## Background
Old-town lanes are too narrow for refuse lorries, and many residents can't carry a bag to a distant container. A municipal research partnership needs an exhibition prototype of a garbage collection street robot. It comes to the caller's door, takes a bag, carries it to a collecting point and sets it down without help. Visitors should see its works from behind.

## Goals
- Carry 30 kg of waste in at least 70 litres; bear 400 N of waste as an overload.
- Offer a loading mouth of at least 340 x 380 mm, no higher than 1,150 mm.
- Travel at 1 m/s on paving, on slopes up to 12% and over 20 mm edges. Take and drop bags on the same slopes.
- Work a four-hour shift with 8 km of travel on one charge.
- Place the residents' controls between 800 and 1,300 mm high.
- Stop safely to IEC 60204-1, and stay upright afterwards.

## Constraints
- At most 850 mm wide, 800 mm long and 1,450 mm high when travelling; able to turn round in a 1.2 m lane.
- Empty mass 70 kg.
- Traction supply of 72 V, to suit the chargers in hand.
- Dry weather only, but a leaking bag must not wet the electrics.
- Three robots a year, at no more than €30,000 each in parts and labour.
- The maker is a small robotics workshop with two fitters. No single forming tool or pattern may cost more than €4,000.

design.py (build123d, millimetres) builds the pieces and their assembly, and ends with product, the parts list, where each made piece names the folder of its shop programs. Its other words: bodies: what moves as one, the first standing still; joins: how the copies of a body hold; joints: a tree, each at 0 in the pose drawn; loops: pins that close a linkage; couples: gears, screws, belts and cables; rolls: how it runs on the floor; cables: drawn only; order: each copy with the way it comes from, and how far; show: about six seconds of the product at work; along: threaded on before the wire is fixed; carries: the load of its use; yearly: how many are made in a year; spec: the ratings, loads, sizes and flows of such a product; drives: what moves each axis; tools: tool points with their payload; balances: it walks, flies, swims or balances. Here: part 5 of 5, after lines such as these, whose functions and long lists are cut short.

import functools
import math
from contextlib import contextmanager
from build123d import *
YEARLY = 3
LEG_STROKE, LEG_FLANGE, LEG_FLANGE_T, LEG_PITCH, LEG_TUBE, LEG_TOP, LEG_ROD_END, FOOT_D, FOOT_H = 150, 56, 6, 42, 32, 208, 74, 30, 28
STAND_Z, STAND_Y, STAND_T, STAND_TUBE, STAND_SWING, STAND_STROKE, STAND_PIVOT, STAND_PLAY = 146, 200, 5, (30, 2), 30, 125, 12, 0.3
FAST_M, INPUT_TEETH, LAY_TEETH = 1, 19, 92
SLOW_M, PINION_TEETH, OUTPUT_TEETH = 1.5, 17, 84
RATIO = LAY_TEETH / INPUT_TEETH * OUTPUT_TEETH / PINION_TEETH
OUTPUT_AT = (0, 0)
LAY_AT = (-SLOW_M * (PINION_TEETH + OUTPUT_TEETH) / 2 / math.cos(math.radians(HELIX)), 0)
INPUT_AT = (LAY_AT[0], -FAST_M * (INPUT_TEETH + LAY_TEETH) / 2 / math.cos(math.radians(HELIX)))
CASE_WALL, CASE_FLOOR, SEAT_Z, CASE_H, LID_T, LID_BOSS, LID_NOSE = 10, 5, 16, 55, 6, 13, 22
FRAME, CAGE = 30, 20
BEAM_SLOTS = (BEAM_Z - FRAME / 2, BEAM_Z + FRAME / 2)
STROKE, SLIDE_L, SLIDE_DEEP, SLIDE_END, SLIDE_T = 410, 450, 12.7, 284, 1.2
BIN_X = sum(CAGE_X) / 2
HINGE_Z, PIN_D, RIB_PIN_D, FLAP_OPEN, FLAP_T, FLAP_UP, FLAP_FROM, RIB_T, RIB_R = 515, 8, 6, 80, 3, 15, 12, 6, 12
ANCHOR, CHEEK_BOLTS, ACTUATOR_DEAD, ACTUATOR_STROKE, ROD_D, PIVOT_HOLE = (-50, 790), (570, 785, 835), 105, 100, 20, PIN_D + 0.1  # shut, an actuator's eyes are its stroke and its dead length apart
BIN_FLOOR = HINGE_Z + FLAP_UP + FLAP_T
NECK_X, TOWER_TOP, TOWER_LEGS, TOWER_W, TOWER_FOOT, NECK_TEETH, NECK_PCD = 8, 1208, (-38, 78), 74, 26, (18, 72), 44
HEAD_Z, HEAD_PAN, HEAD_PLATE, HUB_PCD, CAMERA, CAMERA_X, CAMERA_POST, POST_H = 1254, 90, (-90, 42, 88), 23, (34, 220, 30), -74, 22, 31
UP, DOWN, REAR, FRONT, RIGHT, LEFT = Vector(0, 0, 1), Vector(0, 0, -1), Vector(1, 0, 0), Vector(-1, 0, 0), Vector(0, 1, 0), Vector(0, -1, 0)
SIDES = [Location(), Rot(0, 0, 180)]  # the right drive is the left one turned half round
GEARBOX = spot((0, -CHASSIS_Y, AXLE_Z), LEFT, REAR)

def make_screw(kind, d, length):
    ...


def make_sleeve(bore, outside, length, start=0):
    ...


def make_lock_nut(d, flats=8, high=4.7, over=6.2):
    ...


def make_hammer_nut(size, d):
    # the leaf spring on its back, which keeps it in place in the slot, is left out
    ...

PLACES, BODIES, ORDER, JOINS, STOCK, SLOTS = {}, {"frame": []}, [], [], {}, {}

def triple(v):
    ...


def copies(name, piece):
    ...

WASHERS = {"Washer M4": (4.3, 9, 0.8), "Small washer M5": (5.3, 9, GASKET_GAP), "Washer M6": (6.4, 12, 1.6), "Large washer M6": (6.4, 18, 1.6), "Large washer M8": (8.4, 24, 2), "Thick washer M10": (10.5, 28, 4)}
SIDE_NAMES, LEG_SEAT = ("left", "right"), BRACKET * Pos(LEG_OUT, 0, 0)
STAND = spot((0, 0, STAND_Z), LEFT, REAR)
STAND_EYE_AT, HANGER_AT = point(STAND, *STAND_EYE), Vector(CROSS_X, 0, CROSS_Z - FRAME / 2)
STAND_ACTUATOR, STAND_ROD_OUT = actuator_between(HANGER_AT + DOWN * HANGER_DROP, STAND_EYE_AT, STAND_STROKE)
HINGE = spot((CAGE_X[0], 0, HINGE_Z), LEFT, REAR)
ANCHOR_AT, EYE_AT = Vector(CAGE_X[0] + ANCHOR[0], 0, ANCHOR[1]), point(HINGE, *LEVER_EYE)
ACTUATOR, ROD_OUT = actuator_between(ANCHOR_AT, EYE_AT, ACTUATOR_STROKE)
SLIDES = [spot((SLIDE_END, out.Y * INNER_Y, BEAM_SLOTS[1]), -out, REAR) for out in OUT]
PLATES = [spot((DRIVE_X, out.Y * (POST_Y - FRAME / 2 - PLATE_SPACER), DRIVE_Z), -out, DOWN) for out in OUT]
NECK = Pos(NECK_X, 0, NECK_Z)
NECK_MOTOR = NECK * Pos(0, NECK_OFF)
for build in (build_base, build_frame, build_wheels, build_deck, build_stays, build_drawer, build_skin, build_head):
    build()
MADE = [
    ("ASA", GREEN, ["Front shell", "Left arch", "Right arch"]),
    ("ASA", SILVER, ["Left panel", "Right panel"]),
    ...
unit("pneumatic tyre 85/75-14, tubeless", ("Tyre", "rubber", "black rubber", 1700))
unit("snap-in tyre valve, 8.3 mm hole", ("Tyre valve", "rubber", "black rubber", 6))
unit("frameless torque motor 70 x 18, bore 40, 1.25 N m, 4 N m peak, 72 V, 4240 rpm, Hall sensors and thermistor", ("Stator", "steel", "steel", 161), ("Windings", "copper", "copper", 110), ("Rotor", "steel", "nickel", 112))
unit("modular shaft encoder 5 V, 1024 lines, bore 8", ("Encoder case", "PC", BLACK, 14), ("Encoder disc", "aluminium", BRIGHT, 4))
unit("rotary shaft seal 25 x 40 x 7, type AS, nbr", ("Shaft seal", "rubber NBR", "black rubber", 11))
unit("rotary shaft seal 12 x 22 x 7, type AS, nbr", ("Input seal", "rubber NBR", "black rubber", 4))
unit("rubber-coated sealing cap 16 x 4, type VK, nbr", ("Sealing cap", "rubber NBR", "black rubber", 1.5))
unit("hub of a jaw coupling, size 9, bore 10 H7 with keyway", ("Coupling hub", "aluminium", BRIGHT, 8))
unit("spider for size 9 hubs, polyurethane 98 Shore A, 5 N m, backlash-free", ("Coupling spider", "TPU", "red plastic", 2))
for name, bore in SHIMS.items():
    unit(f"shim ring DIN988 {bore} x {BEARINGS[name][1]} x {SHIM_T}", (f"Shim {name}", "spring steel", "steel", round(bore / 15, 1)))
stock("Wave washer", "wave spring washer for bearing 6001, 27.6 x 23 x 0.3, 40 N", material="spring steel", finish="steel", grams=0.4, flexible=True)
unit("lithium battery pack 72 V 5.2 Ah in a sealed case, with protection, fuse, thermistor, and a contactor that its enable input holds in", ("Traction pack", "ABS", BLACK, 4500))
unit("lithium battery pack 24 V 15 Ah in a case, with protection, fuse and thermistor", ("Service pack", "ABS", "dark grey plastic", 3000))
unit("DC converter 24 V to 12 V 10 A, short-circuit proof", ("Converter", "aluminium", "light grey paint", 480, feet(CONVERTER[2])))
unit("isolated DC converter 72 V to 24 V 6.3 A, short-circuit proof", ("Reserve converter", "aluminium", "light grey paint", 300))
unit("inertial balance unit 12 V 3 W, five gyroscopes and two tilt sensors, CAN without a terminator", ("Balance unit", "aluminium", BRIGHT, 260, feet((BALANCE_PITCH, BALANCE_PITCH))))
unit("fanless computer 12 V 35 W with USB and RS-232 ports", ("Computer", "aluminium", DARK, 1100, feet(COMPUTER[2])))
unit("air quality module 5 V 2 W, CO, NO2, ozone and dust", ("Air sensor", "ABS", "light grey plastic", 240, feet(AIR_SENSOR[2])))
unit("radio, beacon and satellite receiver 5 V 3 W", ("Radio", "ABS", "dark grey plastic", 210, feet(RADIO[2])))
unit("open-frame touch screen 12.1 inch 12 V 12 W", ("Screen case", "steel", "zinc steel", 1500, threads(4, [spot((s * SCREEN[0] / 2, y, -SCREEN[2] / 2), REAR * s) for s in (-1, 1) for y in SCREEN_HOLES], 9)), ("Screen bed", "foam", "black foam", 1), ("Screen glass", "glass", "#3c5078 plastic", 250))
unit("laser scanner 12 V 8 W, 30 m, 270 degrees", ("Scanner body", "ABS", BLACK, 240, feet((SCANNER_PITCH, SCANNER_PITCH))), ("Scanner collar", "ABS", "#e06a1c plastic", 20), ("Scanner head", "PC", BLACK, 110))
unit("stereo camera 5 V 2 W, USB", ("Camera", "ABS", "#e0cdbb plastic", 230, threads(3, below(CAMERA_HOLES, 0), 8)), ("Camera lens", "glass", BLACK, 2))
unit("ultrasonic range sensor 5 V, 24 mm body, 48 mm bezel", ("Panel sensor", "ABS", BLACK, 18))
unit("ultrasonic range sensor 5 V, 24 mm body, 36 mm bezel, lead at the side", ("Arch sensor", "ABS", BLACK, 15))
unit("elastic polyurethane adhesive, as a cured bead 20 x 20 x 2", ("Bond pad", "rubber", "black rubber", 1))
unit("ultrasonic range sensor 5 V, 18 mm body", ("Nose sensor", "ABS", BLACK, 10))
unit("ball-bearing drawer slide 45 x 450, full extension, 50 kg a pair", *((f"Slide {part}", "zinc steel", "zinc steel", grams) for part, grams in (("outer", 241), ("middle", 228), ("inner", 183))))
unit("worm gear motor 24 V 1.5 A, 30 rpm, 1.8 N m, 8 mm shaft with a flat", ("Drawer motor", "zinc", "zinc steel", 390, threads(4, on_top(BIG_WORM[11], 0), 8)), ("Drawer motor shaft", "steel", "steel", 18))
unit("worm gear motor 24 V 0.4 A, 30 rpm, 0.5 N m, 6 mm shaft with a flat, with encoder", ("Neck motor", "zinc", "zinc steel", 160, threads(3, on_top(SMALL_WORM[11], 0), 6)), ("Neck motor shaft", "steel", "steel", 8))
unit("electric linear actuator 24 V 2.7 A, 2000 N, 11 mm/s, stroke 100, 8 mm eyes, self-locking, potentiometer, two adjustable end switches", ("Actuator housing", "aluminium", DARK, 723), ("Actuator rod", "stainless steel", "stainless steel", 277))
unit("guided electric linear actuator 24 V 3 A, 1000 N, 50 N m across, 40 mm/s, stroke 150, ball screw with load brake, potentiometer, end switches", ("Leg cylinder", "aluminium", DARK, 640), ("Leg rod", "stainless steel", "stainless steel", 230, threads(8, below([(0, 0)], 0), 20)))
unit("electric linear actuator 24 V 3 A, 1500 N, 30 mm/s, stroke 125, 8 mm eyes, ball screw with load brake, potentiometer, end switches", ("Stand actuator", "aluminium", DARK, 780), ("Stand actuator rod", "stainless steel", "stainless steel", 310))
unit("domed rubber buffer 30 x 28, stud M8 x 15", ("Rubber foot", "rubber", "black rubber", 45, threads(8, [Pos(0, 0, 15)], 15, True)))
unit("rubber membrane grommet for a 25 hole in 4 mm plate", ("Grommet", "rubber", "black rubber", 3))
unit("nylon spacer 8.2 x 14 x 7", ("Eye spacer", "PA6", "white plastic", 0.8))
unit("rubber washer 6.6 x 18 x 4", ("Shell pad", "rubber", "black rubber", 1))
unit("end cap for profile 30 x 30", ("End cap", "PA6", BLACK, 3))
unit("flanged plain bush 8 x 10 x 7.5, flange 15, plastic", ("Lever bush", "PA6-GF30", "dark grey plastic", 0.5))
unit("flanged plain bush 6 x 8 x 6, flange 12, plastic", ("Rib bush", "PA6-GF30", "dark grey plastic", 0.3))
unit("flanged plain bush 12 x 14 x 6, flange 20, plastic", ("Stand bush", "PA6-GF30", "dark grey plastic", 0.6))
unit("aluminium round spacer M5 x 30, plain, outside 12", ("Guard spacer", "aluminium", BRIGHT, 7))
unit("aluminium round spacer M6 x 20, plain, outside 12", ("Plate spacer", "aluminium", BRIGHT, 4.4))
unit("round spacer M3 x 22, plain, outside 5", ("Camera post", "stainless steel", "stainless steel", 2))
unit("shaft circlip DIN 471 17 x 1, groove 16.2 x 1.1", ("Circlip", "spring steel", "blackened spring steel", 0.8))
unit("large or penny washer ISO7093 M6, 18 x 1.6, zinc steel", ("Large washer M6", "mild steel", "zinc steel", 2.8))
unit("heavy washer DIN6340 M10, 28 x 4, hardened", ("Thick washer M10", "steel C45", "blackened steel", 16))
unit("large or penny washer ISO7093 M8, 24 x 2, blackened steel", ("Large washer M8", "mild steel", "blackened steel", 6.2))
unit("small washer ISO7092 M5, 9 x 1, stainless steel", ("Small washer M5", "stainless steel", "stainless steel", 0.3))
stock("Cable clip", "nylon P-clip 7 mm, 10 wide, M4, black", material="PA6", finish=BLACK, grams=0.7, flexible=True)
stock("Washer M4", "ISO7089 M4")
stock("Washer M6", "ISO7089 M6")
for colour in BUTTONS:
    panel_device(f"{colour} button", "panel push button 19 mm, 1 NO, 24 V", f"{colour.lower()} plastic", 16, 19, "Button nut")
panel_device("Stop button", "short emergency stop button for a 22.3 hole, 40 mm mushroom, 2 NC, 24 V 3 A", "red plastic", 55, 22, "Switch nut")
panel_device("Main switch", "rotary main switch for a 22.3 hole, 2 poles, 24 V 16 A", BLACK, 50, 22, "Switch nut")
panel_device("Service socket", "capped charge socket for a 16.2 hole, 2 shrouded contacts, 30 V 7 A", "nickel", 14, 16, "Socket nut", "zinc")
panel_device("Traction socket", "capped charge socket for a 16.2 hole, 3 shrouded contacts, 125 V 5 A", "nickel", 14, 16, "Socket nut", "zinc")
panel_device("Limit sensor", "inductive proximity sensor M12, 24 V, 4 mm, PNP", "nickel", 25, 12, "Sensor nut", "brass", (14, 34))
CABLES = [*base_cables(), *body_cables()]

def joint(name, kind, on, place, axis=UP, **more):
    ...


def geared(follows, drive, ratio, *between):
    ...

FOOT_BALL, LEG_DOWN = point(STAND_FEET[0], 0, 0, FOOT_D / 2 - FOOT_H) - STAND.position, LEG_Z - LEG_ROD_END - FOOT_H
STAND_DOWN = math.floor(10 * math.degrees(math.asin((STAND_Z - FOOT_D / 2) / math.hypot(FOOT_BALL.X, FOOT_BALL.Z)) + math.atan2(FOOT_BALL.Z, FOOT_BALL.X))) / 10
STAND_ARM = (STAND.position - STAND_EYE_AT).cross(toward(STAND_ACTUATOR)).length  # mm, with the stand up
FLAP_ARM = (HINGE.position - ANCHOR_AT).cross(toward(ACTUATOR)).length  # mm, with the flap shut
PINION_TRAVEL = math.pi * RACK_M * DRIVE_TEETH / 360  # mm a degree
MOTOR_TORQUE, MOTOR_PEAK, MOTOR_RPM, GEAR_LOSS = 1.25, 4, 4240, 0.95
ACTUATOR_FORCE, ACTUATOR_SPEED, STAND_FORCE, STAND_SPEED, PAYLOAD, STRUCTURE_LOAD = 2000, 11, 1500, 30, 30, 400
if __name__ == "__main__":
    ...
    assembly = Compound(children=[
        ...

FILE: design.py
        *copies("Large washer M6", make_sleeve(*WASHERS["Large washer M6"])),  # Large washer M6
        *copies("Large washer M8", make_sleeve(*WASHERS["Large washer M8"])),  # Large washer M8
        *copies("Lock nut M5", make_lock_nut(5)),  # Lock nut M5
        *copies("Screw M3x8", make_screw("ISO4762", 3, 8)),  # Screw M3x8
        *copies("Screw M3x12", make_screw("ISO4762", 3, 12)),  # Screw M3x12
        *copies("Screw M5x10", make_screw("ISO4762", 5, 10)),  # Screw M5x10
        *copies("Screw M5x12", make_screw("ISO4762", 5, 12)),  # Screw M5x12
        *copies("Screw M5x14", make_screw("ISO4762", 5, 14)),  # Screw M5x14
        *copies("Screw M5x16", make_screw("ISO4762", 5, 16)),  # Screw M5x16
        *copies("Screw M5x25", make_screw("ISO4762", 5, 25)),  # Screw M5x25
        *copies("Screw M5x40", make_screw("ISO4762", 5, 40)),  # Screw M5x40
        *copies("Screw M5x70", make_screw("ISO4762", 5, 70)),  # Screw M5x70
        *copies("Screw M6x16", make_screw("ISO4762", 6, 16)),  # Screw M6x16
        *copies("Screw M6x30", make_screw("ISO4762", 6, 30)),  # Screw M6x30
        *copies("Screw M6x40", make_screw("ISO4762", 6, 40)),  # Screw M6x40
        *copies("Screw M8x35", make_screw("ISO4762", 8, 35)),  # Screw M8x35
        *copies("Screw M8x40", make_screw("ISO4762", 8, 40)),  # Screw M8x40
        *copies("Screw M8x70", make_screw("ISO4762", 8, 70)),  # Screw M8x70
        *copies("Screw M10x25", make_screw("ISO4762", 10, 25)),  # Screw M10x25
        *copies("Set screw M3x4", make_screw("ISO4026", 3, 4)),  # Set screw M3x4
        *copies("Set screw M4x6", make_screw("ISO4026", 4, 6)),  # Set screw M4x6
        *copies("Set screw M4x8", make_screw("ISO4026", 4, 8)),  # Set screw M4x8
        *copies("Slot 6 nut M4", make_hammer_nut(CAGE, 4)),  # Slot 6 nut M4
        *copies("Slot 8 nut M4", make_hammer_nut(FRAME, 4)),  # Slot 8 nut M4
        *copies("Slot 8 nut M6", make_hammer_nut(FRAME, 6)),  # Slot 8 nut M6
        *copies("Small washer M5", make_sleeve(*WASHERS["Small washer M5"])),  # Small washer M5
        *copies("Thick washer M10", make_sleeve(*WASHERS["Thick washer M10"])),  # Thick washer M10
        *copies("Washer M4", make_sleeve(*WASHERS["Washer M4"])),  # Washer M4
        *copies("Washer M6", make_sleeve(*WASHERS["Washer M6"])),  # Washer M6
    ])

product = {
    "name": "DustCart refuse robot, exhibition prototype",
    "yearly": YEARLY,
    "pieces": {name: {"folder": name.lower().replace(" ", "_"), "material": material, "finish": finish} for material, finish, names in MADE for name in names} | STOCK,
    "bodies": BODIES,
    "joins": JOINS,
    "joints": [
        *(joint(f"{name} {shaft}", "hinge", "frame", side * GEARBOX * Pos(*centre, CASE_H / 2)) for side, name in zip(SIDES, SIDE_NAMES) for shaft, centre in (("wheel", OUTPUT_AT), ("lay shaft", LAY_AT), ("motor", INPUT_AT))),
        joint("drawer", "slide", "frame", Pos(BIN_X, 0, BEAM_SLOTS[1]), REAR, range=[0, STROKE]),
        *(joint(f"{name} slide", "slide", "frame", slide * Pos(0, 0, SLIDE_DEEP / 2), REAR, range=[0, STROKE / 2]) for slide, name in zip(SLIDES, SIDE_NAMES)),
        joint("drawer pinion", "hinge", "frame", PLATES[1], DOWN),
        joint("flap", "hinge", "drawer", HINGE, DOWN, range=[0, FLAP_OPEN], after={"drawer": STROKE}),  # the flap waits for the outer limit sensor, and the drawer for the potentiometers of flap and legs
        joint("actuator", "hinge", "drawer", Pos(ANCHOR_AT), RIGHT),
        joint("actuator rod", "slide", "actuator", ACTUATOR * Pos(0, 0, 150), range=[round(-ROD_OUT, 1), round(ACTUATOR_STROKE - ROD_OUT, 1)]),
        joint("head", "hinge", "frame", NECK, range=[-HEAD_PAN, HEAD_PAN]),
        joint("neck pinion", "hinge", "frame", NECK_MOTOR),
        joint("front leg", "slide", "frame", LEG_SEAT, DOWN, range=[0, LEG_STROKE]),
        joint("rear leg", "hinge", "frame", STAND, DOWN, range=[0, STAND_SWING]),
        joint("stand actuator", "hinge", "frame", Pos(STAND_ACTUATOR.position), RIGHT),
        joint("stand actuator rod", "slide", "stand actuator", STAND_ACTUATOR * Pos(0, 0, 150), range=[round(-STAND_ROD_OUT, 1), round(STAND_STROKE - STAND_ROD_OUT, 1)]),
    ],
    "loops": [{"between": ["actuator rod", "flap"], "at": triple(EYE_AT), "axis": [0, 1, 0]}, {"between": ["stand actuator rod", "rear leg"], "at": triple(STAND_EYE_AT), "axis": [0, 1, 0]}],
    "couples": [
        *(geared(f"{name} lay shaft", f"{name} wheel", -OUTPUT_TEETH / PINION_TEETH, f"Lay shaft-{k}", f"Output wheel-{k}") for k, name in enumerate(SIDE_NAMES, 1)),
        *(geared(f"{name} motor", f"{name} lay shaft", -LAY_TEETH / INPUT_TEETH, f"Input pinion-{k}", f"Lay wheel-{k}") for k, name in enumerate(SIDE_NAMES, 1)),
        geared("drawer pinion", "drawer", 1 / PINION_TRAVEL, "Drive pinion-1", "Rack-1"),
        geared("neck pinion", "head", -NECK_TEETH[1] / NECK_TEETH[0], "Neck pinion-1", "Neck wheel-1"),
    ],
    "drives": [
        *({"joint": f"{name} wheel", "by": [f"Stator-{k}", f"Rotor-{k}"], "rated": round(MOTOR_TORQUE * RATIO * GEAR_LOSS), "peak": round(MOTOR_PEAK * RATIO * GEAR_LOSS), "speed": round(6 * MOTOR_RPM / RATIO)} for k, name in enumerate(SIDE_NAMES, 1)),
        # these three have no brake: their worms and screw lock themselves
        {"joint": "drawer", "by": ["Drawer motor-1", "Drawer motor shaft-1"], "rated": 95, "peak": 140, "speed": round(180 * PINION_TRAVEL), "brake": True},  # peak: as its bridge limits it, against pinching
        {"joint": "flap", "by": ["Actuator housing-1", "Actuator rod-1"], "rated": round(0.9 * ACTUATOR_FORCE * FLAP_ARM / 1000), "peak": round(ACTUATOR_FORCE * FLAP_ARM / 1000), "speed": round(math.degrees(ACTUATOR_SPEED / FLAP_ARM)), "brake": True},  # rated: less a tenth for friction; it holds and lowers the load with this, but its bridge lets it shut with only 11 N m
        {"joint": "head", "by": ["Neck motor-1", "Neck motor shaft-1"], "rated": 1.9, "peak": 4, "speed": 45, "brake": True},
        # each leg is stopped when its current shows about 250 N on the ground
        {"joint": "front leg", "by": ["Leg cylinder-1", "Leg rod-1"], "rated": 1000, "peak": 1000, "speed": 40, "brake": True},
        {"joint": "rear leg", "by": ["Stand actuator-1", "Stand actuator rod-1"], "rated": round(0.9 * STAND_FORCE * STAND_ARM / 1000), "peak": round(STAND_FORCE * STAND_ARM / 1000), "speed": round(math.degrees(STAND_SPEED / STAND_ARM)), "brake": True},
    ],
    "tools": [{"on": "Flap-1", "at": [BIN_X, 0, BIN_FLOOR], "payload_kg": PAYLOAD}],
    "carries": [{"on": ["Flap-1"], "newtons": STRUCTURE_LOAD}],
    "balances": True,
    "rolls": {"along": [-1, 0, 0], "wheels": [["left wheel", "Tyre-1"], ["right wheel", "Tyre-2"]]},
    "cables": CABLES,  # the drawer's coiled lead is drawn plain and the bundles' ties are left out
    "order": ORDER,
    "show": [
        {"move": {"roll": 400, "head": -30}, "seconds": 1.1},
        {"move": {"head": HEAD_PAN, "front leg": LEG_DOWN, "rear leg": STAND_DOWN}, "seconds": 0.9},
        {"move": {"drawer": STROKE, "left slide": STROKE / 2, "right slide": STROKE / 2}, "seconds": 1},
        {"move": {"flap": FLAP_OPEN}, "seconds": 0.7},
        {"move": {"front leg": 0, "rear leg": 0, "head": 0}, "seconds": 0.5},
        {"move": {"roll": 900}, "seconds": 0.9},  # it drives clear of the bag before the flap shuts
        {"move": {"flap": 0}, "seconds": 0.6},
        {"move": {"drawer": 0, "left slide": 0, "right slide": 0}, "seconds": 0.8},
    ],
    "spec": {"grams": 70000, "volts": 72},
}
